I visited a hire firm that rents window-cleaning equipment to facade contractors. They want a hose-fed drone that washes glass and cladding, so that contractors can leave the lift at home. A different crew has it every week. It gets dropped, knocked and left wet, so arms and landing gear must be replaceable with hand tools. They expect to take 120 a year. It is a premium product: lost hire days hurt them more than the price.

What they asked for:

- Water comes from their ground pumps at 200 bar and 15 L/min. Their hose is 12 mm outside, weighs 8.9 kg filled at full working height, and ends in the M22 x 1.5 coupling with a 14 mm spigot.
- No more than 16 kg without the hose, so that the whole load in the air stays under the 25 kg class.
- The nozzle at least 700 mm ahead of the propellers.
- At least 10 minutes in the air with the whole hose, then flying again within 2 minutes.
- It keeps its own distance from the glass, water on or off.
- It works in its own spray and in rain.
- Packed, with the propellers off, it goes through a 750 mm door and lies on a 2.2 m van floor.
- A helper on the ground can stop the rotors by hand.

We are a sheet-metal and machining shop that also forms plastics. We can't lay up carbon fibre, and at this volume an expensive tool must earn its keep on a piece that we use many times over.

The designer's answer:

**What has to be lifted**

The brief allows 16 kg of aircraft and 8.9 kg of hose. Without carbon fibre I don't believe the 16. Adding up plates and tubes in aluminium gives about 18.4 kg, so I size everything for 27.3 kg, or 268 N.

The water pushes back too. 0.25 kg/s leaving at 200 m/s is 50 N, so the aircraft leans atan(50/268) = 11 degrees into its jet, and about 15.5 if it carries none of the hose.

Eight rotors would survive the loss of one. But each extra arm with its motor costs over a kilo by my estimate, and one more joint to fold. I take four, so a dead rotor ends the flight, and that hazard stays open. How far a falling aircraft can drift has still to be worked out, from its height, its speed and the wind. The ground must be closed off that far round, and pump, pilot and helper must stand outside, which takes more hose on the ground. Whether the crews can close off that much I have to ask the hirer.

Propeller size follows from the ten minutes. Four 762 mm discs have 1.82 m2, and ideal hover power is 268^1.5 / sqrt(2 x 1.2 x 1.82) = 2.1 kW. With losses I expect 3.2 kW, or 72 A at 44.4 V. Two 8 Ah packs hold 710 Wh, and 85% of that lasts 11 minutes. Propellers of 610 mm would need a quarter more power and give 9 minutes.

Power up a cable would end the time limit. But 72 A needs heavy copper, and a high voltage needs a converter on board and a live cable in the spray. Packs win. They slide onto blade sockets behind a door with four captive thumb screws.

The motor is an 80 mm outrunner that we build round a bought stator and magnet ring. At 115 rpm/V it gives 0.083 N m an ampere: 3.3 N m at its rated 40 A and 5 at 60 A. The load's centre lies about 23 mm forward, so a front rotor lifts 268 x 483 / 920 / 2 = 70 N. At 0.033 to 0.040 N m a newton, depending on the blades, that is 2.3 to 2.8 N m. The peak gives 125 to 150 N, a reserve of 1.8 to 2.1.

Each rotor leans 5 degrees about its arm. Its thrust then adds 0.087 x 0.65 = 0.057 N m a newton to yaw, more than the drag torque alone.

**Where the hose pulls**

The easy place to hang the hose is its own coupling. The hose leaves it 111 mm behind the body's centre, so 87 N would bend the fittings and trim the nose up for good. Instead the hose hangs by a 2 m lanyard from a collar on the middle of a crossbar between the skids, 7 mm ahead of the centre of mass by my estimate. Above the lanyard's grip the hose is slack, strapped to the right skid on its way to the inlet.

The low point helps. At 11 degrees of lean the hose turns the nose up with about 5.5 N m, while the jet, 97 mm below the centre of mass, turns it down with 4.9.

The crossbar is 20 x 1 tube. 87 N x 570 / 4 = 12.4 N m on 270 mm3 is 46 MPa, a fifth of the 240 MPa or so at which 6061-T6 yields.

**Arms that fold past each other**

Arms in one plane would fold onto each other along the body. So the front roots sit on the belly and the rear ones on the deck, 145.5 mm higher. The front motors stand on their arms and the rear ones hang under theirs, which puts the middles of all four propellers 460 to 468 mm up.

The fold axis is vertical, so lift doesn't try to open it. A sprung hook lever holds the arm, an index plunger is the second lock, and the plunger drops again at 130 degrees to hold the arm folded. Drag torque and cant both press the arm onto its fold face.

At 150 N the fold carries 150 x 0.437 = 66 N m. The 30 x 1.5 tube sees 56 N m at its socket's mouth, 61 MPa. Under each rear root two milled stays lead the moment down to the floor. The front roots are bolted between the floor and a bridge that ties them to the side and front walls.

**Water at arm's length**

A tilting lance would aim better but puts a joint and a drive in the spray. The lance is fixed, and the pilot aims with the aircraft.

Its pressure tube is 10 x 1 stainless: 20 MPa x 8 / 2 = 80 MPa round the wall on average. Alone it would sag some 30 mm over its 1.34 m overhang (3.6 N spread out and 0.8 N at the tip, on 56 N m2). So an 18 mm aluminium sleeve stiffens it, and a 14 mm root tube leads the weight into two clamps on a rail that runs forward under the belly. A bought motorised ball valve sits at the lance's root, so that shutting off doesn't wait for the hose to drain.

A radar behind the canopy's nose measures the distance, and the flight controller holds it. It looks up 8 degrees with a beam 20 high, so it sees the glass squarely at any lean from 0 to 16 degrees.

**Making and assembling it**

The body is 1.5 mm 5052, laser-cut and folded, with clinch nuts because one side is soon out of reach. The deck is 2 mm. Roots, sockets, levers and pods are milled 6061. Root, socket and lever are the same on all four arms, turned over where needed, so the hirer stocks one of each.

Canopy and battery door are vacuum-formed ASA, with sloping sides to leave the tool. Only the skid tees earn an injection mould: twelve equal halves an aircraft, 1,440 a year, in glass-filled nylon.

Two power wires and a signal lead cross each fold in a conduit that slides in the arm. 12 AWG wires and an XT60 plug serve each arm. The power board stands on the battery cage and lifts out through the deck.

Front wall, front roots and bridge go into the tub first, then leg sockets, lance and valve, then cage, stays and rear wall. The deck comes on with its avionics, then the rear roots, landing gear and finished arms. Propellers go on last. For a bent arm tube the canopy and the pod's lid come off, the arm's wires are unplugged and drawn out, and two pinch screws and a key screw at each end free the tube. The lance comes off after the valve cover, two caps and a nut.

**Against the brief**

- 16 kg: missed, at an estimated 18.4. With the whole hose it flies at 27.3 kg, over the 25 kg class. Inside that class it can lift 6.6 kg of hose, about three quarters of the height. I know no cheap way to shed 2.4 kg, so I ask the hirer: is that height enough, or can they get leave to fly over 25 kg?
- Pump and hose: the M22 coupling fits, and the bought valve and strainer are rated at 250 bar. The nozzle passes about 14.5 of the 15 L/min if the full 200 bar reach it. What the hose loses on the way, and what a closing valve adds to the pressure, must be worked out. The whole water line is to be pressure-tested.
- Nozzle 700 mm ahead: met, about 800.
- Ten minutes: not shown yet. The calculated 11 rest on my 3.2 kW, without the jet's share, and above 3.6 kW they drop below ten. Hover power has to be measured with the water on; if it is higher, the packs must grow. The two-minute pack change is to be tested.
- Distance to the glass: in steady hover the beam covers the lean, from 2 degrees nose up to 18 nose down. Backing off or wind may tip the aircraft further. That lean has to be worked out, and a taller beam chosen if it needs one; holding the distance is to be tested.
- Spray: canopy, door and pods have gaskets, and the rear wall's foot drains. The motors are open to water. To be tested.
- 750 mm door: met, 620 over the skid sleeves with the propellers off.
- 2.2 m floor: met, 1.96 m with the lance on.
- Repair with hand tools: met for arms and landing gear. A stator is bonded in, so a motor is changed whole.
- Drops, knocks and standing wet: not shown. Legs and folds have to be worked out for a drop height that the hirer names, and the motors' painted steel rings tested for rust.
- Stop by hand: partly met, on the ground only and not yet tested. The button on the canopy's back stops the rotors too, but a hand has to reach some 650 mm in along the lane of about 165 mm between the turning rear propellers, about 90 mm over their plane. So the helper carries a hand-held stop transmitter, whose receiver on the deck opens the button's line, and the button is left for rotors at rest. In the air the flight controller bridges that line, and only the pilot can stop the rotors; that it lets go after a tipped landing has to be tested, as have range and a lost link. The hirer has still to say whether a stop on the ground alone will do.
- Cost: not costed.

Two more weak spots. The front bridge works hardest at its round reliefs when one front rotor pulls fully and the other idles, so I want an arm of the first aircraft proof-loaded. And the conduit passes a flared but bare hole in the arm socket, which needs checking for wear.

The drift distance is still missing, and I won't release the aircraft without it, or before the helper's stop has passed its tests. Until the hirer answers on weight, the flight controller must limit the height so that the aircraft, as weighed, and its hose stay under 25 kg; that limit isn't in the model yet.

design.py (build123d, millimetres) builds the pieces and their assembly, and ends with product, the parts list, where each made piece names the folder of its shop programs. Its other words: bodies: what moves as one, the first standing still; joins: how the copies of a body hold; joints: a tree, each at 0 in the pose drawn; stops: copies that meet at the end of a range; springs: their two ends; cables: drawn only; order: each copy with the way it comes from, and how far; show: about six seconds of the product at work; yearly: how many are made in a year; spec: the ratings, loads, sizes and flows of such a product; drives: what moves each axis; tools: tool points with their payload; balances: it walks, flies, swims or balances. Part 1 of 4:

FILE: design.py
"""Hose-fed window-washing quadcopter. X is forward, Y left, Z up."""

import functools
import math

from build123d import *


# ---------------------------------------------------------------- layout
MOTOR_XY = 460  # motor axes from the centre, along X and along Y
ARM_ANGLE = 50  # from the fore-and-aft line
ARM_REACH = 437  # fold face to motor axis
BELLY_Z = 365
LANCE_Z = 318
SKID_Y = 285
FOLD = 130
CANT = 5  # each rotor leans about its arm toward the latch, so that its thrust adds to its drag torque in yaw
COS_ARM, SIN_ARM = math.cos(math.radians(ARM_ANGLE)), math.sin(math.radians(ARM_ANGLE))
ARMS = [(1, -1), (1, 1), (-1, 1), (-1, -1)]  # rotors 1 to 4: front right, front left, rear left, rear right
SIDES = (-1, 1)

# ---------------------------------------------------------------- fasteners
CLEAR = {3: 3.4, 4: 4.5, 5: 5.5, 6: 6.6}
PITCH = {3: 0.5, 4: 0.7, 5: 0.8, 6: 1.0, 8: 0.75, 12: 1.0, 14: 1.5, 16: 1.0, 22: 1.5}
CLINCH = {3: (4.2, 6.3, 1.5), 4: (5.4, 7.9, 2.0)}  # self-clinching nut: shank, body, height
LEAD_IN, PRESS = 0.5, 0.02  # chamfer at a seat's mouth; interference of pins and bushes
SEAT_PLAY = 0.15  # a tube clamp's bore over its tube's nominal size: drawn tube is up to 0.1 larger
GROMMET_HOLE, GROMMET_BORE = 14, 4  # the lead's plug passes the hole; then the slit grommet grips the lead
# Screws without a lock nut are set with medium threadlocker, all but the door's and the canopy's; those through the camera mount have a nylon patch instead

# ---------------------------------------------------------------- body; heights from the belly
# The body's seams and the gaps round the front arm roots get a bead of sealant; the rear wall's foot stays open as a drain
SHEET, FLANGE_R, CHINE_R = 1.5, 1.5, 6
BEND = SHEET + FLANGE_R
TUB_HALF, TUB_HIGH = 125, 145
TUB_REAR, TUB_FRONT = -205, 180
REAR_X, FRONT_X = -190, 178  # outer faces of the bulkheads
INNER_HALF = TUB_HALF - SHEET
FLANGE = 22
CHINE_END, NOTCH_HIGH, NOTCH_Y = 147, 56, 88  # the front arm roots leave through the corners
TOP_FLANGE_REAR = -163
SIDE_SCREWS_DECK = [(x, s * 112) for x in (-110, -25, 60, 145) for s in SIDES]
FRONT_SCREWS_DECK = [(165, s * 50) for s in SIDES]
REAR_SCREWS_DECK = [(-176, s * 45) for s in SIDES]
FRONT_SCREWS_SIDE = [(165, 72), (165, 125)]  # x, z
REAR_SCREWS_SIDE = [(-177, 26), (-177, 76), (-177, 126)]
BRIDGE_SCREWS_SIDE = [(120, 66), (137, 66)]
BRIDGE_SCREWS_FRONT = [(s * 62, 66) for s in SIDES]  # y, z
FRONT_SCREWS_FLOOR = [(165, s * 45) for s in SIDES]
BRIDGE_REAR, BRIDGE_FLANGE_END, BRIDGE_LIP = 112, 143, 14
BRIDGE_FLANGE_HALF, BRIDGE_RELIEF_R = 80, 3  # half the front flange's length; round reliefs at the flanges' loaded ends
BRIDGE_WINDOW, BRIDGE_WINDOW_X = (32, 70, 15), 140
DECK_T = 2
DECK_TOP = TUB_HIGH + DECK_T
DECK_OUTLINE = [(-202, 104, 8), (-162, 138, 8), (163, 138, 12), (207, 95, 12)]
DECK_OPENING = [(-125, 63, 20), (22, 63, 20)]  # the power board lifts out through it
DECK_WINDOWS, DECK_WINDOW = [(x, s * 72) for x in (60, 128) for s in SIDES] + [(88, 0)], (54, 46, 12)
STAY_T, STAY_EDGE, STAY_SOLID = 8, 5, 16  # thick; metal beside and under its threads
ANTENNA_AT, ANTENNA_LONG = (-172, 107), 175
VALVE_GROMMET_AT = (78, 46)

CANOPY_T, CANOPY_R = 1.8, 9
FOAM_T, FOAM_SET = 2, 1.4  # gaskets, free and squeezed
SPACER_D = {3: 6, 4: 8}  # spacers round the screws stop the squeeze
CANOPY_Z = DECK_TOP + FOAM_SET
CANOPY_REAR, CANOPY_NOSE, CANOPY_CORNER = -186, 194, -32.5
CANOPY_PEAK, CANOPY_BACK_LEAN = (55, 0, 122), 18
CANOPY_FLANGE = [(-201, 76, 3), (-128, 137, 3), (162, 137, 12), (206, 94, 12)]
CANOPY_SCREWS = [(x, s * y) for x, y in ((-195, 40), (-95, 131.5), (20, 131.5), (135, 131.5), (200.5, 45)) for s in SIDES]
CANOPY_NOTCH = (48, 51.6, 3.5)  # wide, high, corner radius
COLLAR = (4.4, 15)  # foam in the notch: wall, squeezed to 3; long

PACK = (193, 66, 77)  # 12-cell 8 Ah pack
PACK_HANDLE = (26, 66, 14, 6)  # out, high, wide, thick: 20 of room for the fingers
PACK_FRONT, PACK_Y, PAD_T = 28, PACK[1] / 2 + 0.3, 10
PACK_Z = SHEET + PAD_T
PAD, PAD_X = (30, 130), (-145, -30)
DOCK_Z, DOCK_FLANGE, DOCK_NOSE, DOCK_TAIL = 70, (56, 20, 5), (34, 10, 14), (30, 12, 10)  # the socket that a pack slides onto; each wide, high, long
DOCK_SCREWS, DOCK_POLE = [(s * 22, 0) for s in SIDES], 8  # on both sockets plus lies so far left of the middle, and minus so far right
CAGE_HALF, CAGE_REAR, CAGE_FRONT, CAGE_FOOT, CAGE_FOOT_END = 67, -128, PACK_FRONT + DOCK_FLANGE[2], 18, 2
CAGE_TOP, CAGE_PAD = PACK_Z + PACK[2] + FOAM_SET + SHEET, (18, 124)
CAGE_SCREWS = [(x, s * 78) for x in (-112, -32) for s in SIDES]
HATCH, HATCH_Z = (140, 105), 62.5  # the opening for the packs
DOOR, DOOR_BULGE, DOOR_T = (180, 121), (142, 104, 12), 1.9
DOOR_Z = 64
DOOR_SCREWS = [(s * 81, t * 44) for s in SIDES for t in SIDES]
DOOR_PAD = (110, 50, 12)
STATUS_LAMP, STATUS_AT = (80, 11, 7), (-45, 132)
STATUS_SLOT = (13.5, 7, 1)  # its plug passes
STOP_Z, STOP_THREAD = 36, 16  # on the canopy's back: over the rotors' plane, in the lane between them
RADAR, RADAR_SCREW = (66, 66, 16), 27
RADAR_X, RADAR_Z = 129, 37.5  # the foot of its back, and its centre up the bracket: it looks through the canopy, over blades and lance
RADAR_LEAN = 8  # it looks up, so that the glass stays square to a part of its beam while the aircraft leans into its jet
BRACKET_T, BRACKET_FOOT, BRACKET_WINDOW = 2, (18, 94), (40, 40, 8)
BRACKET_SCREWS = [(RADAR_X + 9, s * 41) for s in SIDES]
CAMERA_GROMMET_Z = 16

# ---------------------------------------------------------------- electrics
BOARD, BOARD_X, STANDOFF = (130, 120, 2.4), -58, 8
BOARD_Z = CAGE_TOP - SHEET + STANDOFF
BOARD_SCREWS = [(x, y) for x in (-58, 43) for y in (-53, 0, 53)]
TERMINAL, LUG = (13, 13, 9), (10, 1.5, 11, 21)  # the lug: wide, thick, start and end of its barrel
PLUS_TERMINALS, MINUS_TERMINALS = [[(54, s * y) for s in SIDES] for y in (7.5, 40)]  # far apart, so that the planes keep a wide neck between them
TERMINAL_PINS, TERMINAL_PIN_HOLE = [(2.54 * i, 2.54 * j) for i in range(-2, 3) for j in range(-2, 3)], 1.5
ARM_SOCKETS = [(25 * sx, 36 * sy) for sx, sy in ARMS]  # XT60
XT60_PINS = (7.2, 4.5)  # pitch, hole
SIGNAL_SOCKETS = {  # JST XA, four poles, latched
    **{f"arm {k + 1}": (10 * sx, 36 * sy) for k, (sx, sy) in enumerate(ARMS)},
    "controller a": (10, -52), "bus": (22, -52), "radar": (34, -52), "controller b": (10, 52), "camera": (22, 52), "valve": (34, 52),
    "radio": (-45, 0), "stop": (-45, -17), "status": (-45, -52), "stop receiver": (-2, 52),
}
CONTROLLER, CONTROLLER_X, DAMPER = (56, 48, 18), 88, 10
DAMPER_D, DAMPER_THREAD = 11, 3.5
DAMPER_INSERTS = [(0, DAMPER_THREAD), (DAMPER, DAMPER - DAMPER_THREAD)]  # mouth and floor of each
CONTROLLER_SCREWS = [(s * 22, t * 30) for s in SIDES for t in SIDES]
MAST_X, MAST_HIGH, MAST_D = 38, 78, 12
RADIO, RADIO_X = (40, 62, 16), -146
RADIO_SCREWS = [(0, s * 36) for s in SIDES]
STOP_RECEIVER, STOP_RECEIVER_AT = (40, 28, 16), (-60, 88)  # it hears the helper's transmitter through the canopy, and lies clear of the deck's opening
PACK_LEAD_D, POWER_LEAD_D, SIGNAL_LEAD_D = 6.5, 4, 3  # 8 AWG; 12 AWG; four cores
LEAD_CROSSING = 5  # the left pack's plus lead runs so far straight, then loops round its minus lead
ARM_LEADS = [(POWER_LEAD_D, "red", 2.5, -1.3), (POWER_LEAD_D, "black", -2.5, -1.3), (SIGNAL_LEAD_D, "grey", 0, 2.9)]  # diameter, colour, toward the pod's +y, and over the arm's axis
CONDUIT_D, CONDUIT_X = 13, (-25, 150)  # corrugated nylon round an arm's leads, held in the root and sliding in the socket

# ---------------------------------------------------------------- arm fold; x runs out from the fold face, the latch is at +y
ARM_D, ARM_WALL, BARREL_D = 30, 1.5, 37
ROOT_LONG, ROOT_HALF, ROOT_HIGH = 60, 21, 50
ROOT_POCKET = (37, 40, 6.5, 50)  # wide, high, corner radius, deep
ROOT_BOLTS_OUTER, ROOT_BOLTS_INNER = [[(x, s * 12.5) for s in SIDES] for x in (-24, -52)]
COLLAR_HALF = ROOT_HALF + COLLAR[0]
CHEEK_END, FORK = 15, 38.2
CATCH_RECESS = -25
CABLE_WAY, WAY_FLARE, CABLE_BUSH = 20, 2, (20.8, 8)  # the arm's plugs pass the hole; its slit rubber bush follows them: outside, long
POD_BUSH_D = 21.6  # squeezed a tenth, it seals the pod's end of the way
HINGE, HINGE_D, KNUCKLE_R, BUSH = (7.5, -26), 6, 7, (8, 10)
SOCKET_HIGH, SOCKET_BLOCK, SOCKET_LONG, SOCKET_FLOOR = 38, 18, 66, 12
RIB_Y, RIB_HIGH, PINCH_Y = -28, 14, -23
SLIT, SLIT_SAW_D, SLIT_SAW_Y = 1.6, 50, -38.5
SOCKET_PINCH, SOCKET_SLIT_END, SOCKET_KEY = (42, 58), 44, 36
PAD_Y, LUG_HIGH = 20.5, 20
PIVOT, PIVOT_D, CATCH, CATCH_D = (30, 27), 4, (-8, 28), 5  # the pin lies outside the pivot's line, so that its pull draws the hook in
LEVER_T, LEVER_END, LEVER_BACK, LATCH_SWING, LATCH_REST = 10, 125, 36, 10, -3
HOOK_PLAY = 0.15  # lets the hook drop in freely; in flight, drag torque and cant press the arm onto its fold face
SPRING_X, SPRING_D, SPRING_WIRE, SPRING_SEAT_Y = 50, 6.5, 0.9, 18
SPRING_FITTED, SPRING_FREE, SPRING_COILS = 14.5, 18.5, 8
LOCK_D, LOCK_STROKE, LOCK_PLAY, LOCK_EAR, LOCK_LAND = 5, 5, 0.2, 7, 32  # an index plunger in the root's cheek; its ear's radius; the end of the land that it rides on
PLUNGER, KNOB = (8, 5.5, 10, 4, 10), (21, 5, 17)  # thread, its length, flats, their height, top; across, foot, top
FRONT_Z = BELLY_Z + SHEET + ROOT_HIGH / 2
REAR_Z = BELLY_Z + DECK_TOP + ROOT_HIGH / 2

# ---------------------------------------------------------------- motor pod; x runs out from the motor axis, the motor is at +z
POD_TAIL, POD_NECK, POD_FLOOR, POD_NOSE = -130, -78, -80, 42
POD_TOP, POD_PARTING, POD_ROUND = 19, -12, 10
POD_PLAN = [(POD_NECK, 21), (12, 39, 30), (POD_NOSE, 15, 12)]
POD_POCKET, POD_CEILING = [(-61, 12, 3.5), (-53, 20.5, 3.5), (4, 30, 3.5), (9, 20, 3.5), (30, 14, 3.5)], 15
POD_HOLLOW, POD_LEDGE = [(-72, 12, 3.5), (-62.5, 12, 3.5), (-62.5, 21, 3.5), (2, 33.8, 20), (10.5, 33.8, 3.5), (10.5, 21.5, 3.5), (32, 21.5, 6)], 11  # thin walls, as high as the round edge lets them be
POD_PINCH, POD_SLIT_END, POD_KEY = (-122, -106), -106, -90
LID_T, LID_ROUND, LID_GASKET, LID_GASKET_SET = 7, 5, 1, 0.8
LID_SCREWS, LID_SINK = [(x, s * y) for x, y in ((-67, 17), (15, 26), (36, 11)) for s in SIDES], 3.5
FIN_GROOVE, FIN_PITCH, FIN_DEEP, FIN_FIRST, FIN_COUNT = 3, 5, 5, -56, 13
ESC, ESC_X = (62, 34, 14), -17
ESC_BLOCK, PHASE_PITCH, BULLET = (10, 26, 8), 7, (4, 8, 5.5, 12)  # its three phase sockets; a plug's pin and grip, each across and long
LAMP_D, LAMP_THREAD, LAMP_Z = 18, 12, -2
TUBE_LONG = ARM_REACH + POD_FLOOR - SOCKET_FLOOR

# ---------------------------------------------------------------- motor and propeller; heights from the pod's top
MOTOR_D = 80
BASE_PILOT, BASE_HUB, BASE_PCD = 27, 53, 38  # four M4
BASE_DISC, BASE_END, BASE_TUBE = (4, 7), 40, 30
BASE_VENTS = (12, 65, 8)  # count, circle, diameter
PHASE_HOLE, PHASE_D, PHASE_BUSH = (22.5, 0), 11, (5, 11.5, 11)  # the stator's leads; the bush that seals them: their circle, outside, long
BEARING = (12, 24, 6)  # 6901
BEARING_Z, BEARING_PLAY, BEARING_LIP = (-2.5, 34), 0.02, 21  # its seats are H7; the bore of their shoulders
WAVE_WASHER, WAVE_SET, SHIM = (18.5, 23.5, 0.25, 1.3), 1, (12.1, 15.5, 1)  # bore, outside, thick, free height; fitted height
STATOR_D, STATOR_Z, STATOR_HIGH, SLOTS, POLES, AIR_GAP = 72, 12, 24, 24, 28, 0.4
YOKE_BORE, YOKE_Z, YOKE_PRESS = 77, (10, 43), 0.06  # half of the press is left at -10 C
BELL_Z, BELL_BOSS = (41, 45, 48), 33  # underside, top, top of the boss
BELL_SKIRT = (72, 37)  # bore, foot
BELL_WINDOWS, BELL_WINDOW = 6, [(19.5, 5, 3.5), (34, 12.5, 3.5)]
SHAFT_HEAD, SHAFT_HOLLOW, RING_SHOULDER = 15, (8, 20), 15.5  # the hollow: across, floor
HUB_PCD, HUB_CHEEK, HUB_WIDE, STRAP_T = 23, 5, 22, 3  # four M4
BLADE_X, BLADE_ROOT, BLADE_WASHER, BLADE_WASHER_D = 29, 8, 1, 20
BLADE_PIN_D, BLADE_PIN_HEAD, BLADE_PIN_STUD = 8, (13.5, 2.5, 11), 10  # head: across, high, flats; the M5 stud's length
NUT_WASHER = (5.3, 15, 2)  # DIN 7349; it bridges the pin's hole
HUB_HIGH = HUB_CHEEK + BLADE_ROOT + 2 * BLADE_WASHER
BLADE_Z = BELL_Z[2] + HUB_CHEEK + BLADE_WASHER + BLADE_ROOT / 2
PROP_D = 762  # 30 x 9 inch
BLADE_SECTIONS = [(22, 20, 7, 0), (36, 25, 7.2, 6), (60, 44, 7, 16), (95, 60, 6.2, 16), (135, 62, 5.4, 13), (200, 52, 4.2, 9), (270, 40, 3, 7), (325, 28, 2, 6), (PROP_D / 2 - BLADE_X, 13, 1.2, 5.5)]  # x, chord, thickness, pitch angle
BLADE_SWING = 180 - math.degrees(math.asin((BELL_BOSS + HUB_WIDE) / 2 / BLADE_X))

# ---------------------------------------------------------------- landing gear
GEAR_D, GEAR_WALL, LEG_WALL = 20, 1.5, 1  # walls of the skids, and of legs and crossbar
LEG_X, LEG_SPLAY, LEG_LONG = 60, 25, 355
SKID_LONG, SKID_END = 570, 290
SLEEVE_D, SLEEVE_BORE, FRONT_SLEEVE, REAR_SLEEVE = 50, 18, 125, 92
SKID_Z = SLEEVE_D / 2
TEE_D, TEE_RUN, TEE_STEM, TEE_GAP, TEE_EAR, TEE_FLOOR = 26, 23, 42, 0.3, 17.5, 10.5
TEE_WEB, TEE_BOSS, DRAFT = 3.3, 15, 1.5
TEE_STEM_BOLT, LEG_KEY = 30, 22  # the cross bolt through a leg or the crossbar; the screw that keys a leg in its socket
COS_LEG, SIN_LEG = math.cos(math.radians(LEG_SPLAY)), math.sin(math.radians(LEG_SPLAY))
LEG_AXIS = (BELLY_Z - SKID_Z) / COS_LEG
LEG_TOP_Y = SKID_Y - LEG_AXIS * SIN_LEG
LEG_SEAT = LEG_AXIS - TEE_FLOOR - LEG_LONG
LEG_SOCKET_WIDE, LEG_BARREL, LEG_SHOULDER, LEG_SOCKET_LONG = 27, 26, 8, 52
LEG_RIB, LEG_PINCH = (12, 23), (38, 17.5)  # wide, out; along the leg, out
LEG_SAW_D, LEG_SAW_OUT, LEG_SLIT_END = 40, 28.5, 42
LEG_SCREWS, LEG_PAD = (-33, -18), -43
LEG_PLATE, LEG_PLATE_WINDOW, LEG_PLATE_Y = (160, 30, 3), (84, 16, 7), sum(LEG_SCREWS) / 2
HOSE_D, HOSE_BEND, HOSE_SKID_BEND = 12, 50, 65
HOSE_STRAP, HOSE_STRAP_X, HOSE_BESIDE = (16, 1.5), 110, (GEAR_D + HOSE_D) / 2  # wide, thick; its place on the right skid; from the skid's axis to the hose's
LANYARD_D, LANYARD_LONG, GRIP_LONG = 2, 2000, 180  # the line that carries the hose, and the woven grip at its foot
BIGHT_X, BIGHT_HIGH = 230, 200  # where the hose's slack begins to cross to the grip, and how far over it
HANGER_WIDE, HANGER_D, HANGER_EYE, HANGER_EYE_D = 8, 27, (28, 10), 13
HANGER_RIB, HANGER_PINCH = (23, 12), -18  # out, high; its screw
SHACKLE_D, SHACKLE_JAW, SHACKLE_LONG = 5, 10, 18

# ---------------------------------------------------------------- water
RAIL_T, RAIL_HALF, RAIL_DEEP, RAIL_X = 2, 22, 18, (-19, 248)
RAIL_SCREWS = [(165, s * 11) for s in SIDES]
DROP = BELLY_Z - RAIL_T - LANCE_Z  # rail to lance axis
ELBOW_WIDE, ELBOW_FACE, INLET_ANGLE = 24, 21, 60
ELBOW_SCREWS = (-7, 13)
ELBOW_WINDOW = (3, 21, 22, 14)  # x, z, long, high
PORT, PORT_SEAL = (14, 12, 16.6, 13), (14, 18.7, 1.5)  # ISO 9974 M14 x 1.5: thread, stud length, port depth, thread depth; its bonded seal
NOZZLE_THREAD, NOZZLE_PORT = (9.73, 0.907), (7, 12, 9.5, 8.8)  # ISO 228 G 1/8; stud length, port depth, thread depth, core
CONE = (16, 1.5, 11, 7)  # DIN 2353 10L cutting-ring end: thread, pitch, length, the tube's depth in it
CONE_NUT, STANDPIPE = (19, 15.5, 8), (19, 7, 26)  # flats, long, on the thread; flats, their length, shoulder to end
WATER_BORE, NOZZLE_BORE = 7, 4.5
NOZZLE_THROAT, ORIFICE_D, ORIFICE_END = 3, 1.8, 7
VALVE_LONG, VALVE_SQUARE, BALL_D = 40, 24, 14
VALVE_SEAT = VALVE_LONG / 2 + CONE[2] - CONE[3]  # from its middle to the ends of both tubes
VALVE_X = ELBOW_FACE + PORT_SEAL[2] + STANDPIPE[2] + VALVE_SEAT
LINER_D, LINER_WALL, LINER_SOCKET = 10, 1, 9
LANCE_POSTS, POST_SIZE, POST_SCREW_Y, CAP_HIGH, CAP_GAP = (129, 240), (14, 32), 11.5, 13, 0.3
POST_SLOT = (16, 35, 12)  # centres over the lance's axis, width
LANCE_SLEEVE_D, LANCE_SLEEVE_WALL, LANCE_SLEEVE_X, BUSH_RIM = 18, 1, (398, 1560), 3  # it ends 5 short of the holder, clear of the weld
SLEEVE_BUSH_LONG, ROOT_BUSH_LONG = 15, 45
LANCE_ROOT_D, LANCE_ROOT_WALL, LANCE_ROOT_X = 14, 1.5, (121, LANCE_SLEEVE_X[0] + ROOT_BUSH_LONG)
HOLDER_X, HOLDER_D, NOZZLE_HEAD, NOZZLE_FLATS = (1568, 1639), 14, (1, 9), 12.7  # the head's foot and tip, from the holder's end
HOLDER_FLATS, HOLDER_ACROSS = (46, 56), 12  # a second spanner holds it here while the nozzle is changed
FAN_SLOT = (2.2, 90)  # deep, angle
LINER_X = (VALVE_X + VALVE_SEAT, HOLDER_X[0] + LINER_SOCKET)
INLET_LONG, INLET_D, INLET_COLLAR = 56, 18, (20, 10, 17)  # collar: across, long, flats
FILTER_D, FILTER_LONG, HOSE_END_LONG = 30, 45, 97
INLET_FLATS = (INLET_LONG - 13, INLET_LONG - 3)  # they leave the seal's shoulder whole
COVER_T, COVER_X, COVER_HALF, COVER_DEEP, COVER_FOOT = 0.8, (-24, 140), 62, 135, 17
COVER_SCREWS = [(x, s * 72) for x in (12, 122) for s in SIDES]
CAMERA_AT, CAMERA_D = (271, 364), 42  # x, z
MOUNT_X, MOUNT_SECTION, MOUNT_WALL, MOUNT_SCREW_X = (181, 247), (50, 28, 7), 3, 196


# ================================================================ features that many pieces share
def outline(corners):
    """A closed outline through corners (a, b) or (a, b, radius)."""
    with BuildSketch() as sketch:
        Polygon(*[c[:2] for c in corners], align=None)
        for a, b, *radius in corners:
            if radius:
                fillet(sketch.vertices().sort_by_distance((a, b, 0))[0], radius[0])
    return sketch.sketch


def mirrored(half):
    """The corners of a whole outline from those of its half at +b."""
    return half + [(c[0], -c[1], *c[2:]) for c in reversed(half)]


def discs(points, diameter):
    with BuildSketch() as sketch:
        with Locations(*points):
            Circle(diameter / 2)
    return sketch.sketch


def panel(width, height, radius=0, centre=(0, 0)):
    with BuildSketch() as sketch:
        with Locations(centre):
            RectangleRounded(width, height, radius) if radius else Rectangle(width, height)
    return sketch.sketch


def slot(start, end, width):
    with BuildSketch() as sketch:
        SlotCenterPoint(tuple((a + b) / 2 for a, b in zip(start, end)), end, width)
    return sketch.sketch


def circle_of(count, diameter, first=0):
    angles = [math.radians(first + 360 * k / count) for k in range(count)]
    return [(diameter / 2 * math.cos(a), diameter / 2 * math.sin(a)) for a in angles]


def turned_about(point, centre, degrees):
    return tuple(Vector(centre) + (Vector(point) - Vector(centre)).rotate(Axis.Z, degrees))[:2]


def pad(sketch, plane, start, end, mode=Mode.ADD):
    """Extrudes a sketch between two heights over a plane."""
    extrude(plane.offset(start) * sketch, end - start, dir=plane.z_dir, mode=mode)


def cut(sketch, plane, start, end):
    pad(sketch, plane, start, end, Mode.SUBTRACT)


def spin(profile, plane=Plane.XY, mode=Mode.ADD):
    """Revolves corners (radius, height) about the plane's normal."""
    revolve(plane.location * Plane.XZ.location * outline(profile), Axis(plane.origin, plane.z_dir), mode=mode)


def tap(points, plane, size, thread_deep, drill_deep):
    """Blind tapped holes that go down from a plane."""
    cut(discs(points, size), plane, -thread_deep, 0)
    cut(discs(points, size - PITCH[size]), plane, -drill_deep, 0)


def seat(plane, diameter, deep, point=(0, 0)):
    """A bore that goes down from a plane, with a lead-in."""
    r = diameter / 2
    spin([(0, 0), (r + LEAD_IN, 0), (r, -LEAD_IN), (r, -deep), (0, -deep)], Plane(plane.from_local_coords(point), z_dir=plane.z_dir), Mode.SUBTRACT)


def bend(start, end, first, second, radius=FLANGE_R, thickness=SHEET):
    """A right-angle bend about the line from start to end, between two radial directions."""
    with BuildSketch(Plane(start, x_dir=first, z_dir=Vector(first).cross(Vector(second)))) as quarter:
        Circle(radius + thickness)
        Circle(radius, mode=Mode.SUBTRACT)
        Rectangle(20, 20, align=Align.MIN, mode=Mode.INTERSECT)
    run = Vector(end) - Vector(start)
    extrude(quarter.sketch, run.length, dir=run.normalized())


FLAT, END = Plane.XY, Plane.YZ  # sketches in (x, y) and in (y, z)
SIDE = Plane.XZ  # sketches in (x, z); heights over it run to -y
UNDER = Plane((0, 0, 0), x_dir=(1, 0, 0), z_dir=(0, 0, -1))
X, Y, Z = Vector(1, 0, 0), Vector(0, 1, 0), Vector(0, 0, 1)


def on_arm(out, across, sx=1, sy=1):
    """The plan position of a point that lies out from an arm's fold face, and across toward its latch."""
    along = out - ARM_REACH
    return (sx * (MOTOR_XY + along * COS_ARM + across * SIN_ARM), sy * (MOTOR_XY + along * SIN_ARM - across * COS_ARM))


FRONT_BOLTS = [on_arm(*p, 1, s) for s in SIDES for p in ROOT_BOLTS_OUTER + ROOT_BOLTS_INNER]
SIDE_BOLTS, WALL_BOLTS = [[on_arm(*p, -1, s) for s in SIDES] for p in ROOT_BOLTS_OUTER]
STAY_FEET = [on_arm(*p, -1, s) for s in SIDES for p in ROOT_BOLTS_INNER]
REAR_BOLTS = SIDE_BOLTS + WALL_BOLTS + STAY_FEET
LEG_HOLES = [(sx * LEG_X, sy * (LEG_TOP_Y + y)) for sx, sy in ARMS for y in LEG_SCREWS]
ANTENNAS = [(ANTENNA_AT[0], s * ANTENNA_AT[1]) for s in SIDES]
REAR_POST_SCREWS, FRONT_POST_SCREWS = [[(x, s * POST_SCREW_Y) for s in SIDES] for x in LANCE_POSTS]
HANGER_SCREWS = [(x, 0) for x in ELBOW_SCREWS] + REAR_POST_SCREWS
RADAR_SCREWS = [(s * RADAR_SCREW, t * RADAR_SCREW) for s in SIDES for t in SIDES]
DOCKS = [(s * PACK_Y, DOCK_Z) for s in SIDES]
BASE_SCREWS, HUB_SCREWS = circle_of(4, BASE_PCD, 45), circle_of(4, HUB_PCD, 45)


# ================================================================ body
def make_tub():
    """Belly and both sides in one sheet, with top flanges for the deck."""
    chine = SHEET + CHINE_R
    flat, top = TUB_HALF - chine, TUB_HIGH - BEND
    ear = [(CHINE_END, flat), (CHINE_END, flat - 1), (CHINE_END + 2.5, flat - 1), (CHINE_END + 2.5, 122), (156, 129, 2), (TUB_FRONT, 109, 3)]
    wall = [(TUB_REAR, chine), (CHINE_END, chine), (CHINE_END, NOTCH_HIGH, 2), (FRONT_X, NOTCH_HIGH), (FRONT_X, top), (REAR_X - 2, top), (REAR_X - 2, 55, 40)]
    with BuildPart() as tub:
        pad(outline(mirrored([(TUB_REAR, flat), *ear])), FLAT, 0, SHEET)
        for s in SIDES:
            bend((TUB_REAR, s * flat, chine), (CHINE_END, s * flat, chine), -Z, s * Y, CHINE_R)
            pad(outline(wall), SIDE, -s * INNER_HALF, -s * TUB_HALF)
            y = s * (TUB_HALF - BEND)
            bend((TOP_FLANGE_REAR, y, top), (FRONT_X, y, top), s * Y, Z)
            edge = s * (TUB_HALF - FLANGE)
            pad(outline([(TOP_FLANGE_REAR, y), (FRONT_X, y), (FRONT_X, edge, 2), (TOP_FLANGE_REAR, edge, 2)]), FLAT, TUB_HIGH - SHEET, TUB_HIGH)
        cut(discs(SIDE_SCREWS_DECK, CLINCH[4][0]), FLAT, top, TUB_HIGH)
        cut(discs(SIDE_BOLTS, CLEAR[4]), FLAT, top, TUB_HIGH)
        cut(discs(FRONT_SCREWS_SIDE + REAR_SCREWS_SIDE, CLEAR[3]), SIDE, -TUB_HALF, TUB_HALF)
        cut(discs(BRIDGE_SCREWS_SIDE, CLEAR[4]), SIDE, -TUB_HALF, TUB_HALF)
        for points, diameter in (
            (FRONT_BOLTS + STAY_FEET + HANGER_SCREWS, CLEAR[4]), (LEG_HOLES, CLEAR[5]), (ANTENNAS, CLEAR[6]),
            (FRONT_SCREWS_FLOOR + CAGE_SCREWS, CLEAR[3]), (COVER_SCREWS, CLINCH[3][0]), (RAIL_SCREWS, CLEAR[4]), ([VALVE_GROMMET_AT], GROMMET_HOLE),
        ):
            cut(discs(points, diameter), FLAT, 0, SHEET)
    return tub.part


def make_front_bulkhead():
    """Closes the nose between the front arm roots."""
    side, top, low = INNER_HALF - BEND, TUB_HIGH - BEND, SHEET + BEND
    x, back, foot, head = FRONT_X - BEND, FRONT_X - FLANGE, 63, 101
    half = [(NOTCH_Y, low), (NOTCH_Y, NOTCH_HIGH, 2), (side, NOTCH_HIGH), (side, top)]
    with BuildPart() as bulkhead:
        pad(outline(half + [(-c[0], *c[1:]) for c in reversed(half)]), END, FRONT_X - SHEET, FRONT_X)
        for s in SIDES:
            bend((x, s * side, NOTCH_HIGH), (x, s * side, top - 4), X, s * Y)
            pad(outline([(x, NOTCH_HIGH), (x, top - 4), (back, top - 4, 2), (back, NOTCH_HIGH, 2)]), SIDE, -s * (INNER_HALF - SHEET), -s * INNER_HALF)
        bend((x, -head, top), (x, head, top), X, Z)
        pad(outline(mirrored([(back, head, 2), (x, head)])), FLAT, TUB_HIGH - SHEET, TUB_HIGH)
        bend((x, -foot, low), (x, foot, low), X, -Z)
        pad(outline(mirrored([(back, foot, 2), (x, foot)])), FLAT, SHEET, 2 * SHEET)
        cut(discs(FRONT_SCREWS_SIDE, CLINCH[3][0]), SIDE, -INNER_HALF, INNER_HALF)
        cut(discs(FRONT_SCREWS_DECK, CLINCH[4][0]), FLAT, top, TUB_HIGH)
        cut(discs(FRONT_SCREWS_FLOOR, CLINCH[3][0]), FLAT, 0, low)
        cut(discs(RAIL_SCREWS, CLINCH[4][0]), FLAT, 0, low)
        cut(discs([(0, CAMERA_GROMMET_Z)], GROMMET_HOLE), END, x, FRONT_X)
        cut(discs(BRIDGE_SCREWS_FRONT, CLEAR[4]), END, x, FRONT_X)
    return bulkhead.part


def make_rear_bulkhead():
    """Frames the battery hatch, and ties the rear arm roots together."""
    side, top, low = INNER_HALF - BEND, TUB_HIGH - BEND, 12
    x, front, head = REAR_X + BEND, REAR_X + FLANGE + 2, 107
    half = [(side - 6, SHEET + 0.2), (side, 8), (side, top)]
    with BuildPart() as bulkhead:
        pad(outline(half + [(-y, z) for y, z in reversed(half)]), END, REAR_X, REAR_X + SHEET)
        for s in SIDES:
            bend((x, s * side, low), (x, s * side, top - 4), -X, s * Y)
            pad(outline([(x, low), (x, top - 4), (front - 2, top - 4, 2), (front - 2, low, 2)]), SIDE, -s * (INNER_HALF - SHEET), -s * INNER_HALF)
        bend((x, -head, top), (x, head, top), -X, Z)
        pad(outline(mirrored([(x, head), (front, head, 2)])), FLAT, TUB_HIGH - SHEET, TUB_HIGH)
        cut(discs(REAR_SCREWS_SIDE, CLINCH[3][0]), SIDE, -INNER_HALF, INNER_HALF)
        cut(discs(REAR_SCREWS_DECK, CLINCH[4][0]), FLAT, top, TUB_HIGH)
        cut(discs(WALL_BOLTS, CLEAR[4]), FLAT, top, TUB_HIGH)
        cut(panel(*HATCH, 3, (0, HATCH_Z)), END, REAR_X, x)
        cut(discs([(y, DOOR_Z + z) for y, z in DOOR_SCREWS], CLINCH[4][0]), END, REAR_X, x)
        cut(panel(*STATUS_SLOT, STATUS_AT), END, REAR_X, x)
    return bulkhead.part


def make_front_bridge():
    """Lies on both front arm roots, and leads their moment into the tub's sides and the front wall; its lip and front flange keep it straight between them."""
    side, z, front = INNER_HALF - BEND, SHEET + ROOT_HIGH, FRONT_X - SHEET - BEND
    plan = [(BRIDGE_REAR, side), (160, side, 3), (TUB_FRONT - 1, 104, 3), (TUB_FRONT - 1, NOTCH_Y + 3, 2), (front, NOTCH_Y, 2)]
    with BuildPart() as bridge:
        pad(outline(mirrored(plan)), FLAT, z, z + SHEET)
        for s in SIDES:
            bend((BRIDGE_REAR, s * side, z + BEND), (BRIDGE_FLANGE_END, s * side, z + BEND), -Z, s * Y)
            ends = [(BRIDGE_REAR, z + BEND), (BRIDGE_FLANGE_END, z + BEND), (BRIDGE_FLANGE_END, z + FLANGE, 2), (BRIDGE_REAR, z + FLANGE, 2)]
            pad(outline(ends), SIDE, -s * (INNER_HALF - SHEET), -s * INNER_HALF)
        lip = side - 6
        bend((BRIDGE_REAR, -lip, z + BEND), (BRIDGE_REAR, lip, z + BEND), -Z, -X)
        pad(outline([(-lip, z + BEND), (lip, z + BEND), (lip, z + BRIDGE_LIP, 2), (-lip, z + BRIDGE_LIP, 2)]), END, BRIDGE_REAR - BEND, BRIDGE_REAR - FLANGE_R)
        half = BRIDGE_FLANGE_HALF
        bend((front, -half, z + BEND), (front, half, z + BEND), -Z, X)
        pad(outline([(-half, z + BEND), (half, z + BEND), (half, z + FLANGE, 2), (-half, z + FLANGE, 2)]), END, front + FLANGE_R, front + BEND)
        reliefs = mirrored([(BRIDGE_FLANGE_END + BRIDGE_RELIEF_R, side), (front, half + BRIDGE_RELIEF_R)])
        cut(discs(reliefs, 2 * BRIDGE_RELIEF_R), FLAT, z, z + SHEET)
        cut(panel(*BRIDGE_WINDOW, (BRIDGE_WINDOW_X, 0)), FLAT, z, z + SHEET)
        cut(discs(BRIDGE_SCREWS_FRONT, CLINCH[4][0]), END, front, front + BEND)
        cut(discs(BRIDGE_SCREWS_SIDE, CLINCH[4][0]), SIDE, -INNER_HALF, INNER_HALF)
        cut(discs(FRONT_BOLTS, CLINCH[4][0]), FLAT, z, z + SHEET)
    return bridge.part


DECK_SCREWS = SIDE_SCREWS_DECK + FRONT_SCREWS_DECK + REAR_SCREWS_DECK
DAMPERS = [(CONTROLLER_X + x, y) for x, y in CONTROLLER_SCREWS]
RADIO_HOLES = [(RADIO_X + x, y) for x, y in RADIO_SCREWS]


def make_deck():
    with BuildPart() as deck:
        pad(outline(mirrored(DECK_OUTLINE)), FLAT, 0, DECK_T)
        cut(outline(mirrored(DECK_OPENING)), FLAT, 0, DECK_T)
        for centre in DECK_WINDOWS:
            cut(panel(*DECK_WINDOW, centre), FLAT, 0, DECK_T)
        cut(discs(DECK_SCREWS + REAR_BOLTS + [(MAST_X, 0)], CLEAR[4]), FLAT, 0, DECK_T)
        cut(discs(CANOPY_SCREWS, CLINCH[3][0]), FLAT, 0, DECK_T)
        cut(discs(DAMPERS + RADIO_HOLES + BRACKET_SCREWS, CLEAR[3]), FLAT, 0, DECK_T)
    return deck.part


def pillar_profile(diameter, high, thread_deep=14, drill_deep=17):
    """A round spacer, tapped M4 at both ends."""
    r, core = diameter / 2, (4 - PITCH[4]) / 2
    foot = [(0, drill_deep), (core, drill_deep), (core, thread_deep), (2, thread_deep), (2, 0), (r - LEAD_IN, 0), (r, LEAD_IN)]
    return foot + [(a, high - z) for a, z in reversed(foot)]


STAY_HIGH, STAY_SPAN = TUB_HIGH - SHEET, ROOT_BOLTS_OUTER[0][0] - ROOT_BOLTS_INNER[0][0]
STAY_THREADS = [(0, STAY_HIGH, 1), (STAY_SPAN, STAY_HIGH - SHEET, 1), (0, 0, -1)]  # x, y, the way it opens


def stay_outline():
    """Its head steps down under the flange that the outer bolt passes."""
    e, low = STAY_EDGE, STAY_HIGH - SHEET
    return outline([(-e, 0), (e, 0), (e, STAY_SOLID, 20), (STAY_SPAN + e, low - STAY_SOLID), (STAY_SPAN + e, low), (e + 2.5, low, 3.2), (e - 1, STAY_HIGH), (-e, STAY_HIGH)])


def stay_window():
    top = STAY_HIGH - SHEET - STAY_SOLID - 1
    return outline([(-0.5, STAY_SOLID - 3, 3.2), (STAY_SPAN, top, 3.2), (-0.5, top, 3.2)])


def make_arm_stay():
    """Two stand under each rear arm root, and turn its 70 N m of lift into a pull on the floor and a push on the deck."""
    with BuildPart() as stay:
        pad(stay_outline(), FLAT, -STAY_T / 2, STAY_T / 2)
        cut(stay_window(), FLAT, -STAY_T / 2, STAY_T / 2)
        for x, y, opens in STAY_THREADS:
            tap([(0, 0)], Plane((x, y, 0), z_dir=opens * Y), 4, 11, 13.5)
    return stay.part


def make_mast():
    """Lifts the compass away from the power wires."""
    with BuildPart() as mast:
        spin(pillar_profile(MAST_D, MAST_HIGH))
    return mast.part


BRACKET_BEND = Vector(BRACKET_T, 0, 2 * BRACKET_T)
BRACKET_FACE = Plane(Pos(BRACKET_BEND) * Rot(0, -RADAR_LEAN, 0) * Pos(-BRACKET_BEND) * END.location)


def make_radar_bracket():
    """Stands the radar on the deck, in the canopy's nose."""
    t, (long, wide), half = BRACKET_T, BRACKET_FOOT, RADAR[0] / 2
    top = RADAR_Z + RADAR[1] / 2
    with BuildPart() as bracket:
        pad(outline(mirrored([(t, half), (t + 1, half), (t + 1, wide / 2, 3), (long, wide / 2, 3)])), FLAT, 0, t)
        revolve(END.offset(t) * panel(2 * half, t, 0, (0, t / 2)), Axis(BRACKET_BEND, Y), 90 - RADAR_LEAN)
        pad(outline([(-half, 2 * t), (half, 2 * t), (half, top, 6), (-half, top, 6)]), BRACKET_FACE, -t, 0)
        cut(panel(*BRACKET_WINDOW, (0, RADAR_Z)), BRACKET_FACE, -t, 0)
        cut(discs([(y, RADAR_Z + z) for y, z in RADAR_SCREWS], CLEAR[3]), BRACKET_FACE, -t, 0)
        cut(discs([(x - RADAR_X, y) for x, y in BRACKET_SCREWS], CLEAR[3]), FLAT, 0, t)
    return bracket.part


def facet(point, heading, lean):
    """A plane whose normal heads so many degrees left of forward, and rises by lean."""
    h, up = math.radians(heading), math.radians(lean)
    return Plane(point, z_dir=(math.cos(h) * math.cos(up), math.sin(h) * math.cos(up), math.sin(up)))


@functools.cache
def canopy_body(inset):
    """The faceted hood as a solid, less a wall of inset."""
    facets = [facet((CANOPY_REAR, 0, 0), 180, CANOPY_BACK_LEAN), facet(CANOPY_PEAK, 180, 80), facet(CANOPY_PEAK, 0, 62), facet((CANOPY_NOSE, 0, 0), 0, 22)]
    for s in SIDES:
        facets += [
            facet((0, s * TUB_HALF, 0), s * 90, 6),  # skirt
            facet((0, s * 121, 36), s * 90, 23),  # shoulder
            facet((*on_arm(CANOPY_CORNER, 0, -1, s), 0), s * (180 - ARM_ANGLE), 7),  # round the rear arm root
            facet((157, s * TUB_HALF, 0), s * 45, 24),  # cheek
        ]
    with BuildPart() as body:
        pad(panel(500, 340), FLAT, -20, 150)
        for plane in facets:
            split(bisect_by=plane.offset(-inset), keep=Keep.BOTTOM)
        fillet([e for e in body.edges() if e.center().Z > -19], CANOPY_R - inset)
        split(bisect_by=FLAT.offset(-inset), keep=Keep.TOP)
    return body.part


def canopy_notch_plane(s):
    """Faces out along a rear arm, at the foot of the canopy's corner."""
    return Plane((*on_arm(CANOPY_CORNER, 0, -1, s), 0), x_dir=(-s * SIN_ARM, -COS_ARM, 0), z_dir=(-COS_ARM, s * SIN_ARM, 0))


STOP_PLANE = facet((CANOPY_REAR + STOP_Z * math.tan(math.radians(CANOPY_BACK_LEAN)), 0, STOP_Z), 180, CANOPY_BACK_LEAN)


def make_canopy():
    wide, high, radius = CANOPY_NOTCH
    with BuildPart() as canopy:
        add(canopy_body(0))
        pad(outline(mirrored(CANOPY_FLANGE)), FLAT, 0, CANOPY_T)
        add(canopy_body(CANOPY_T), mode=Mode.SUBTRACT)
        cut(discs(CANOPY_SCREWS, CLEAR[3]), FLAT, 0, CANOPY_T)
        for s in SIDES:
            cut(panel(wide, 2 * high, radius), canopy_notch_plane(s), -18, 12)
        cut(discs([(0, 0)], STOP_THREAD + 0.5), STOP_PLANE, -2 * CANOPY_T, CANOPY_T)
    return canopy.part


def make_canopy_gasket():
    """Runs from one rear arm root round the nose to the other."""
    half = [on_arm(CANOPY_CORNER - 2.5, -COLLAR_HALF, -1), on_arm(CANOPY_CORNER + 6, -COLLAR_HALF, -1), *CANOPY_FLANGE[1:]]
    inner = [(-122, 122.5), (156, 122.5, 8), (191.5, 87, 8)]
    with BuildPart() as gasket:
        pad(outline(mirrored(half)), FLAT, 0, FOAM_T)
        cut(outline(mirrored([(-200, half[0][1]), half[0], *inner])), FLAT, 0, FOAM_T)
        cut(discs(CANOPY_SCREWS[2:], SPACER_D[3]), FLAT, 0, FOAM_T)
    return gasket.part


def make_root_collar():
    """Seals the canopy's notch round a rear arm root."""
    wall, long = COLLAR
    with BuildPart() as collar:
        pad(outline([(-COLLAR_HALF, 0), (COLLAR_HALF, 0), (COLLAR_HALF, ROOT_HIGH + wall, 5), (-COLLAR_HALF, ROOT_HIGH + wall, 5)]), FLAT, 0, long)
        cut(panel(2 * ROOT_HALF, 2 * ROOT_HIGH), FLAT, 0, long)
    return collar.part


def make_tail_gasket():
    """The canopy's seal between the rear arm roots."""
    half = [(*CANOPY_FLANGE[0][:2], 2), on_arm(CANOPY_CORNER + 6, COLLAR_HALF, -1), on_arm(CANOPY_CORNER - 2.5, COLLAR_HALF, -1), (CANOPY_REAR + 2.5, 72)]
    with BuildPart() as gasket:
        pad(outline(mirrored(half)), FLAT, 0, FOAM_T)
        cut(discs(CANOPY_SCREWS[:2], SPACER_D[3]), FLAT, 0, FOAM_T)
    return gasket.part


STANDOFFS = [(BOARD_X + x, y) for x, y in BOARD_SCREWS]

def make_battery_cage():
    """A hat over both packs, whose front carries their sockets; the power board stands on it."""
    side, top, low = CAGE_HALF - FLANGE_R, CAGE_TOP - BEND, SHEET + BEND
    front, stop, foot, heel = CAGE_FRONT - FLANGE_R, CAGE_HALF - 4, CAGE_HALF + BEND, DOCK_Z - DOCK_FLANGE[1] / 2 - 2
    with BuildPart() as cage:
        pad(outline(mirrored([(CAGE_REAR, side), (front, side)])), FLAT, CAGE_TOP - SHEET, CAGE_TOP)
        for s in SIDES:
            bend((CAGE_REAR, s * side, top), (front - 4, s * side, top), Z, s * Y)
            pad(outline([(CAGE_REAR, low), (CAGE_FOOT_END, low), (front - 4, heel), (front - 4, top), (CAGE_REAR, top)]), SIDE, -s * CAGE_HALF, -s * (CAGE_HALF + SHEET))
            bend((CAGE_REAR, s * foot, low), (CAGE_FOOT_END, s * foot, low), -s * Y, -Z)
            edge = s * (CAGE_HALF + CAGE_FOOT)
            pad(outline([(CAGE_REAR, s * foot), (CAGE_FOOT_END, s * foot), (CAGE_FOOT_END, edge, 2), (CAGE_REAR, edge, 2)]), FLAT, SHEET, 2 * SHEET)
        bend((front, -stop, top), (front, stop, top), Z, X)
        pad(outline([(-stop, top), (stop, top), (stop, heel, 4), (-stop, heel, 4)]), END, CAGE_FRONT, CAGE_FRONT + SHEET)
        for y, z in DOCKS:
            cut(panel(DOCK_TAIL[0] + 0.6, DOCK_TAIL[1] + 0.6, 2, (y, z)), END, CAGE_FRONT, CAGE_FRONT + SHEET)
            cut(discs([(y + a, z + b) for a, b in DOCK_SCREWS], CLEAR[3]), END, CAGE_FRONT, CAGE_FRONT + SHEET)
        cut(discs(CAGE_SCREWS, CLINCH[3][0]), FLAT, 0, low)
        cut(discs(STANDOFFS, CLINCH[3][0]), FLAT, top, CAGE_TOP)
        cut(panel(78, 104, 12, (BOARD_X - 7, 0)), FLAT, top, CAGE_TOP)
        for x in (-92, -32):
            cut(panel(48, 56, 12, (x, CAGE_TOP / 2)), SIDE, -foot, foot)
    return cage.part


def make_cage_pad():
    """Holds the packs down, and keeps them off the standoffs' heads."""
    with BuildPart() as strip:
        pad(panel(*CAGE_PAD, 4), FLAT, 0, FOAM_T)
    return strip.part


def make_battery_pad():
    with BuildPart() as strip:
        pad(panel(*PAD, 4), FLAT, 0, PAD_T)
    return strip.part


@functools.cache
def door_body(inset):
    wide, high, deep = DOOR_BULGE
    with BuildPart() as body:
        extrude(FLAT.offset(-inset) * panel(wide - 2 * inset, high - 2 * inset, 14 - inset), deep, taper=10)
        fillet(body.edges().group_by(Axis.Z)[-1], 6 - inset)
    return body.part


def make_battery_door():
    with BuildPart() as door:
        add(door_body(0))
        pad(panel(*DOOR, 10), FLAT, 0, DOOR_T)
        add(door_body(DOOR_T), mode=Mode.SUBTRACT)
        cut(discs(DOOR_SCREWS, CLEAR[4]), FLAT, 0, DOOR_T)
    return door.part


def make_door_gasket():
    with BuildPart() as gasket:
        pad(panel(*DOOR, 10), FLAT, 0, FOAM_T)
        cut(panel(HATCH[0], HATCH[1] + 2, 3), FLAT, 0, FOAM_T)
        cut(discs(DOOR_SCREWS, SPACER_D[4]), FLAT, 0, FOAM_T)
    return gasket.part


def make_door_pad():
    """Bears on the packs' handles, and keeps the packs on their sockets."""
    with BuildPart() as cushion:
        pad(panel(*DOOR_PAD[:2], 6), FLAT, 0, DOOR_PAD[2])
    return cushion.part


def make_power_board():
    with BuildPart() as board:
        pad(panel(*BOARD[:2], 4), FLAT, 0, BOARD[2])
        cut(discs(BOARD_SCREWS, 3.2), FLAT, 0, BOARD[2])
        cut(discs([(x, y + s * XT60_PINS[0] / 2) for x, y in ARM_SOCKETS for s in SIDES], XT60_PINS[1]), FLAT, 0, BOARD[2])
        cut(discs([(x + i, y + j) for x, y in PLUS_TERMINALS + MINUS_TERMINALS for i, j in TERMINAL_PINS], TERMINAL_PIN_HOLE), FLAT, 0, BOARD[2])
    return board.part


# ================================================================ arm
def lock_place():
    """The plunger drops beside the socket's flank when the arm is home, and behind its fold face when it is folded."""
    turn, reach = math.radians(FOLD), LOCK_D / 2 + LOCK_PLAY
    y = RIB_Y - reach
    return (HINGE[0] + ((y - HINGE[1]) * math.sin(turn) - HINGE[0] - reach) / math.cos(turn), y)


LOCK = lock_place()


def root_plan(with_ear=False):
    """The folded socket's rib comes to rest on the corner where the knuckle's wedge leaves the fold face."""
    turn, rib = math.radians(FOLD), RIB_Y - HINGE[1]
    reach = (-HINGE[0] - rib * math.sin(turn)) / math.cos(turn)
    stop_y = HINGE[1] - reach * math.sin(turn) + rib * math.cos(turn)
    wedge, knuckle_y = -15, HINGE[1] - HINGE[0]
    toe = wedge * (knuckle_y - stop_y) / (-ROOT_HALF - stop_y)
    (x, y), r = LOCK, LOCK_EAR
    ear = [(HINGE[0] + 3, knuckle_y, 10), (x + r, y - r - 1, r - 1), (x + r, y + r - 1, r - 1), (CHEEK_END, y + 2 * r, 8)]
    return outline([
        (-ROOT_LONG, -ROOT_HALF, 3), (wedge, -ROOT_HALF, 6.5), (toe, knuckle_y, 1), *(ear if with_ear else [(CHEEK_END, knuckle_y, HINGE[0])]), (CHEEK_END, ROOT_HALF - 2, 8),
        (CATCH[0], CATCH[1] + 7.5, 7), (CATCH_RECESS + 2, ROOT_HALF, 6.5), (-ROOT_LONG, ROOT_HALF, 3),
    ])


def catch_recess():
    return panel(30, FORK, 6.5, (ROOT_HALF + 15, 0))


def make_arm_root():
    """A hollow block with two cheeks; one has an ear for the plunger."""
    high, (wide, tall, radius, deep) = ROOT_HIGH / 2, ROOT_POCKET
    with BuildPart() as root:
        pad(root_plan(), FLAT, -high, high)
        cut(panel(100, FORK), END, 0, CHEEK_END)
        pad(root_plan(with_ear=True), FLAT, FORK / 2, high)
        cut(discs([LOCK], PLUNGER[0]), FLAT, FORK / 2, high)
        cut(catch_recess(), END, CATCH_RECESS, 0)
        cut(panel(wide, tall, radius), END, -ROOT_LONG, deep - ROOT_LONG)
        seat(END, CABLE_WAY, ROOT_LONG - deep)
        cut(discs(ROOT_BOLTS_OUTER + ROOT_BOLTS_INNER, CLEAR[4]), FLAT, -high, high)
        for face in (FLAT, UNDER):
            seat(face.offset(high), HINGE_D, high, (HINGE[0], HINGE[1] * face.z_dir.Z))
            seat(face.offset(high), CATCH_D - PRESS, high, (CATCH[0], CATCH[1] * face.z_dir.Z))
    return root.part


def socket_plan():
    with BuildSketch() as plan:
        add(outline([
            (0, SOCKET_HIGH / 2), (0, -SOCKET_HIGH / 2), (HINGE[0] - KNUCKLE_R, HINGE[1]), (HINGE[0], RIB_Y), (SOCKET_LONG, RIB_Y), (SOCKET_LONG, PAD_Y),
            (PIVOT[0] + 10, PAD_Y, 6.5), (PIVOT[0] + 3.5, PIVOT[1] + 5.5, 4), (PIVOT[0] - 3.5, PIVOT[1] + 5.5, 4), (SOCKET_BLOCK + 1, SOCKET_HIGH / 2, 6.5),
        ]))
        with Locations(HINGE):
            Circle(KNUCKLE_R)
        fillet(plan.vertices().sort_by_distance((HINGE[0] + KNUCKLE_R, RIB_Y, 0))[0], 5.2)
    return plan.sketch


def barrel_section(with_lugs):
    """Across a tube clamp: the barrel, its pinch rib and, on the socket, the pad that carries the lever."""
    with BuildSketch() as section:
        Circle(BARREL_D / 2)
        with Locations((-20, 0)):
            Rectangle(40, RIB_HIGH)
        if with_lugs:
            with Locations((20, 0)):
                Rectangle(40, LUG_HIGH)
        fillet([v for v in section.vertices() if 10 < abs(v.X) < BARREL_D / 2], 6.5)
    return section.sketch


def land_section():
    """The barrel with the corner that the plunger rides on and drops behind."""
    with BuildSketch() as section:
        add(barrel_section(True))
        Rectangle(40, BARREL_D / 2, align=(Align.MAX, Align.MIN))
    return section.sketch


def make_arm_socket():
    """Swings in the root's fork, clamps the arm tube and carries the latch lever."""
    high = SOCKET_HIGH / 2
    with BuildPart() as socket:
        pad(barrel_section(True), END, LOCK_LAND, SOCKET_LONG)
        pad(land_section(), END, SOCKET_BLOCK, LOCK_LAND)
        pad(panel(100, SOCKET_HIGH), END, 0, SOCKET_BLOCK)
        pad(socket_plan(), FLAT, -high, high, Mode.INTERSECT)
        cut(panel(30, LEVER_T + 0.2, 0, (PAD_Y + 15, 0)), END, 0, SOCKET_LONG)
        seat(END.offset(SOCKET_LONG), ARM_D + SEAT_PLAY, SOCKET_LONG - SOCKET_FLOOR)
        spin([(0, 0), (CABLE_WAY / 2 + WAY_FLARE, 0), (CABLE_WAY / 2, WAY_FLARE), (CABLE_WAY / 2, SOCKET_FLOOR), (0, SOCKET_FLOOR)], END, Mode.SUBTRACT)
        for face in (FLAT, UNDER):
            seat(face.offset(high), BUSH[0] - PRESS, high, (HINGE[0], HINGE[1] * face.z_dir.Z))
        cut(discs([PIVOT], PIVOT_D - PRESS), FLAT, -high, high)
        cut(discs([(SPRING_X, 0)], SPRING_D + 0.5), SIDE, -PAD_Y, -SPRING_SEAT_Y)
        pinch(SOCKET_PINCH, SOCKET_SLIT_END, SOCKET_LONG + SLIT_SAW_D, SOCKET_KEY)
    return socket.part


def pinch(screws, slit_end, slit_start, key):
    """Slits a tube clamp through its rib, and adds two pinch screws and the screw that keys the tube."""
    cut(slot((slit_end, SLIT_SAW_Y), (slit_start, SLIT_SAW_Y), SLIT_SAW_D), FLAT, -SLIT / 2, SLIT / 2)
    points = [(x, PINCH_Y) for x in screws]
    cut(discs(points, 4), FLAT, -BARREL_D / 2, 0)
    cut(discs(points, CLEAR[4]), FLAT, 0, RIB_HIGH / 2)
    cut(discs(points, 8), FLAT, RIB_HIGH / 2, BARREL_D / 2)
    cut(discs([(key, 0)], 3), FLAT, 0, BARREL_D)


def lever_plan():
    """Pressed home, its heel lies flat on the socket's pad; off the pin, its chin does, and keeps the spring loaded."""
    face, throat, tip = CATCH[0] - CATCH_D / 2 - HOOK_PLAY, CATCH[1] + CATCH_D / 2, CATCH[1] - 3
    heel, toe = [turned_about((x, PAD_Y), PIVOT, LATCH_SWING) for x in (SOCKET_LONG + 4, PIVOT[0] + 4)]
    jaw, chin = [turned_about((PIVOT[0] - x, PAD_Y), PIVOT, LATCH_REST) for x in (4, 13)]
    return outline([
        (face, throat, CATCH_D / 2 - 0.2), (face, tip, 0.5), (face - 2.5, tip, 0.5), (face - 11, LEVER_BACK, 1), (62, LEVER_BACK, 60), (LEVER_END, LEVER_BACK + 4, 2.5),
        (LEVER_END, LEVER_BACK - 2, 2.5), (*heel, 20), (*toe, 20),
        (*jaw, 10), (*chin, 3), (PIVOT[0] - 20, throat, 8),
    ])


def make_latch_lever():
    """Its hook holds the catch pin; pressing its tail against the arm frees it."""
    with BuildPart() as lever:
        pad(lever_plan(), FLAT, -LEVER_T / 2, LEVER_T / 2)
        cut(discs([PIVOT], PIVOT_D + 0.1), FLAT, -LEVER_T / 2, LEVER_T / 2)
        cut(discs([(SPRING_X, 0)], SPRING_D + 1), SIDE, -SPRING_SEAT_Y - SPRING_FITTED, -PAD_Y)
    return lever.part


def make_latch_spring():
    with BuildPart() as spring:
        spin(ring_profile(SPRING_D - 2 * SPRING_WIRE, SPRING_D, 0, SPRING_FITTED))
    return spring.part


CLIP_Z = -ROOT_HIGH - 0.15


def hinge_pin_profile():
    r, groove = HINGE_D / 2 - 0.02, 2.5
    return [(0, 2), (4.5, 2), (5, 1.5), (5, 0), (r, 0), (r, CLIP_Z), (groove, CLIP_Z), (groove, CLIP_Z - 0.8), (r, CLIP_Z - 0.8), (r, CLIP_Z - 2.5), (r - LEAD_IN, CLIP_Z - 3), (0, CLIP_Z - 3)]


def make_hinge_pin():
    with BuildPart() as pin:
        spin(hinge_pin_profile())
    return pin.part


def ring_profile(bore, outside, start, end):
    return [(bore / 2, start), (outside / 2, start), (outside / 2, end), (bore / 2, end)]


SIN_CANT, COS_CANT, TUBE_KEY_D = math.sin(math.radians(CANT)), math.cos(math.radians(CANT)), 3.3
TUBE_KEYS = [key for s in SIDES for key in ((SOCKET_KEY - SOCKET_FLOOR, s * Z), (TUBE_LONG + POD_KEY - POD_FLOOR, Vector(0, SIN_CANT, s * COS_CANT)))]  # x, the way it opens


def make_arm_tube():
    """The two holes at its outer end set the cant of a left or a right pod; the rear tubes are turned over."""
    with BuildPart() as tube:
        spin(ring_profile(ARM_D - 2 * ARM_WALL, ARM_D, 0, TUBE_LONG), END)
        for x, direction in TUBE_KEYS:
            cut(discs([(0, 0)], TUBE_KEY_D), Plane((x, 0, 0), z_dir=direction), 0, ARM_D)
    return tube.part


def pod_plan():
    return outline(mirrored(POD_PLAN))


def clamp_plan():
    return outline([(POD_TAIL, RIB_Y), (POD_NECK - 21, RIB_Y, 4), (POD_NECK - 10, 2 - POD_PLAN[0][1], 6.5), (POD_NECK, -POD_PLAN[0][1]), (POD_NECK, POD_PLAN[0][1]), (POD_TAIL, POD_PLAN[0][1])])


def round_edges(part, z, radius):
    """Rounds the pod's outline at a height, all but across its neck."""
    fillet([e for e in part.edges().filter_by_position(Axis.Z, z - 0.01, z + 0.01) if e.center().X > POD_NECK + 1], radius)
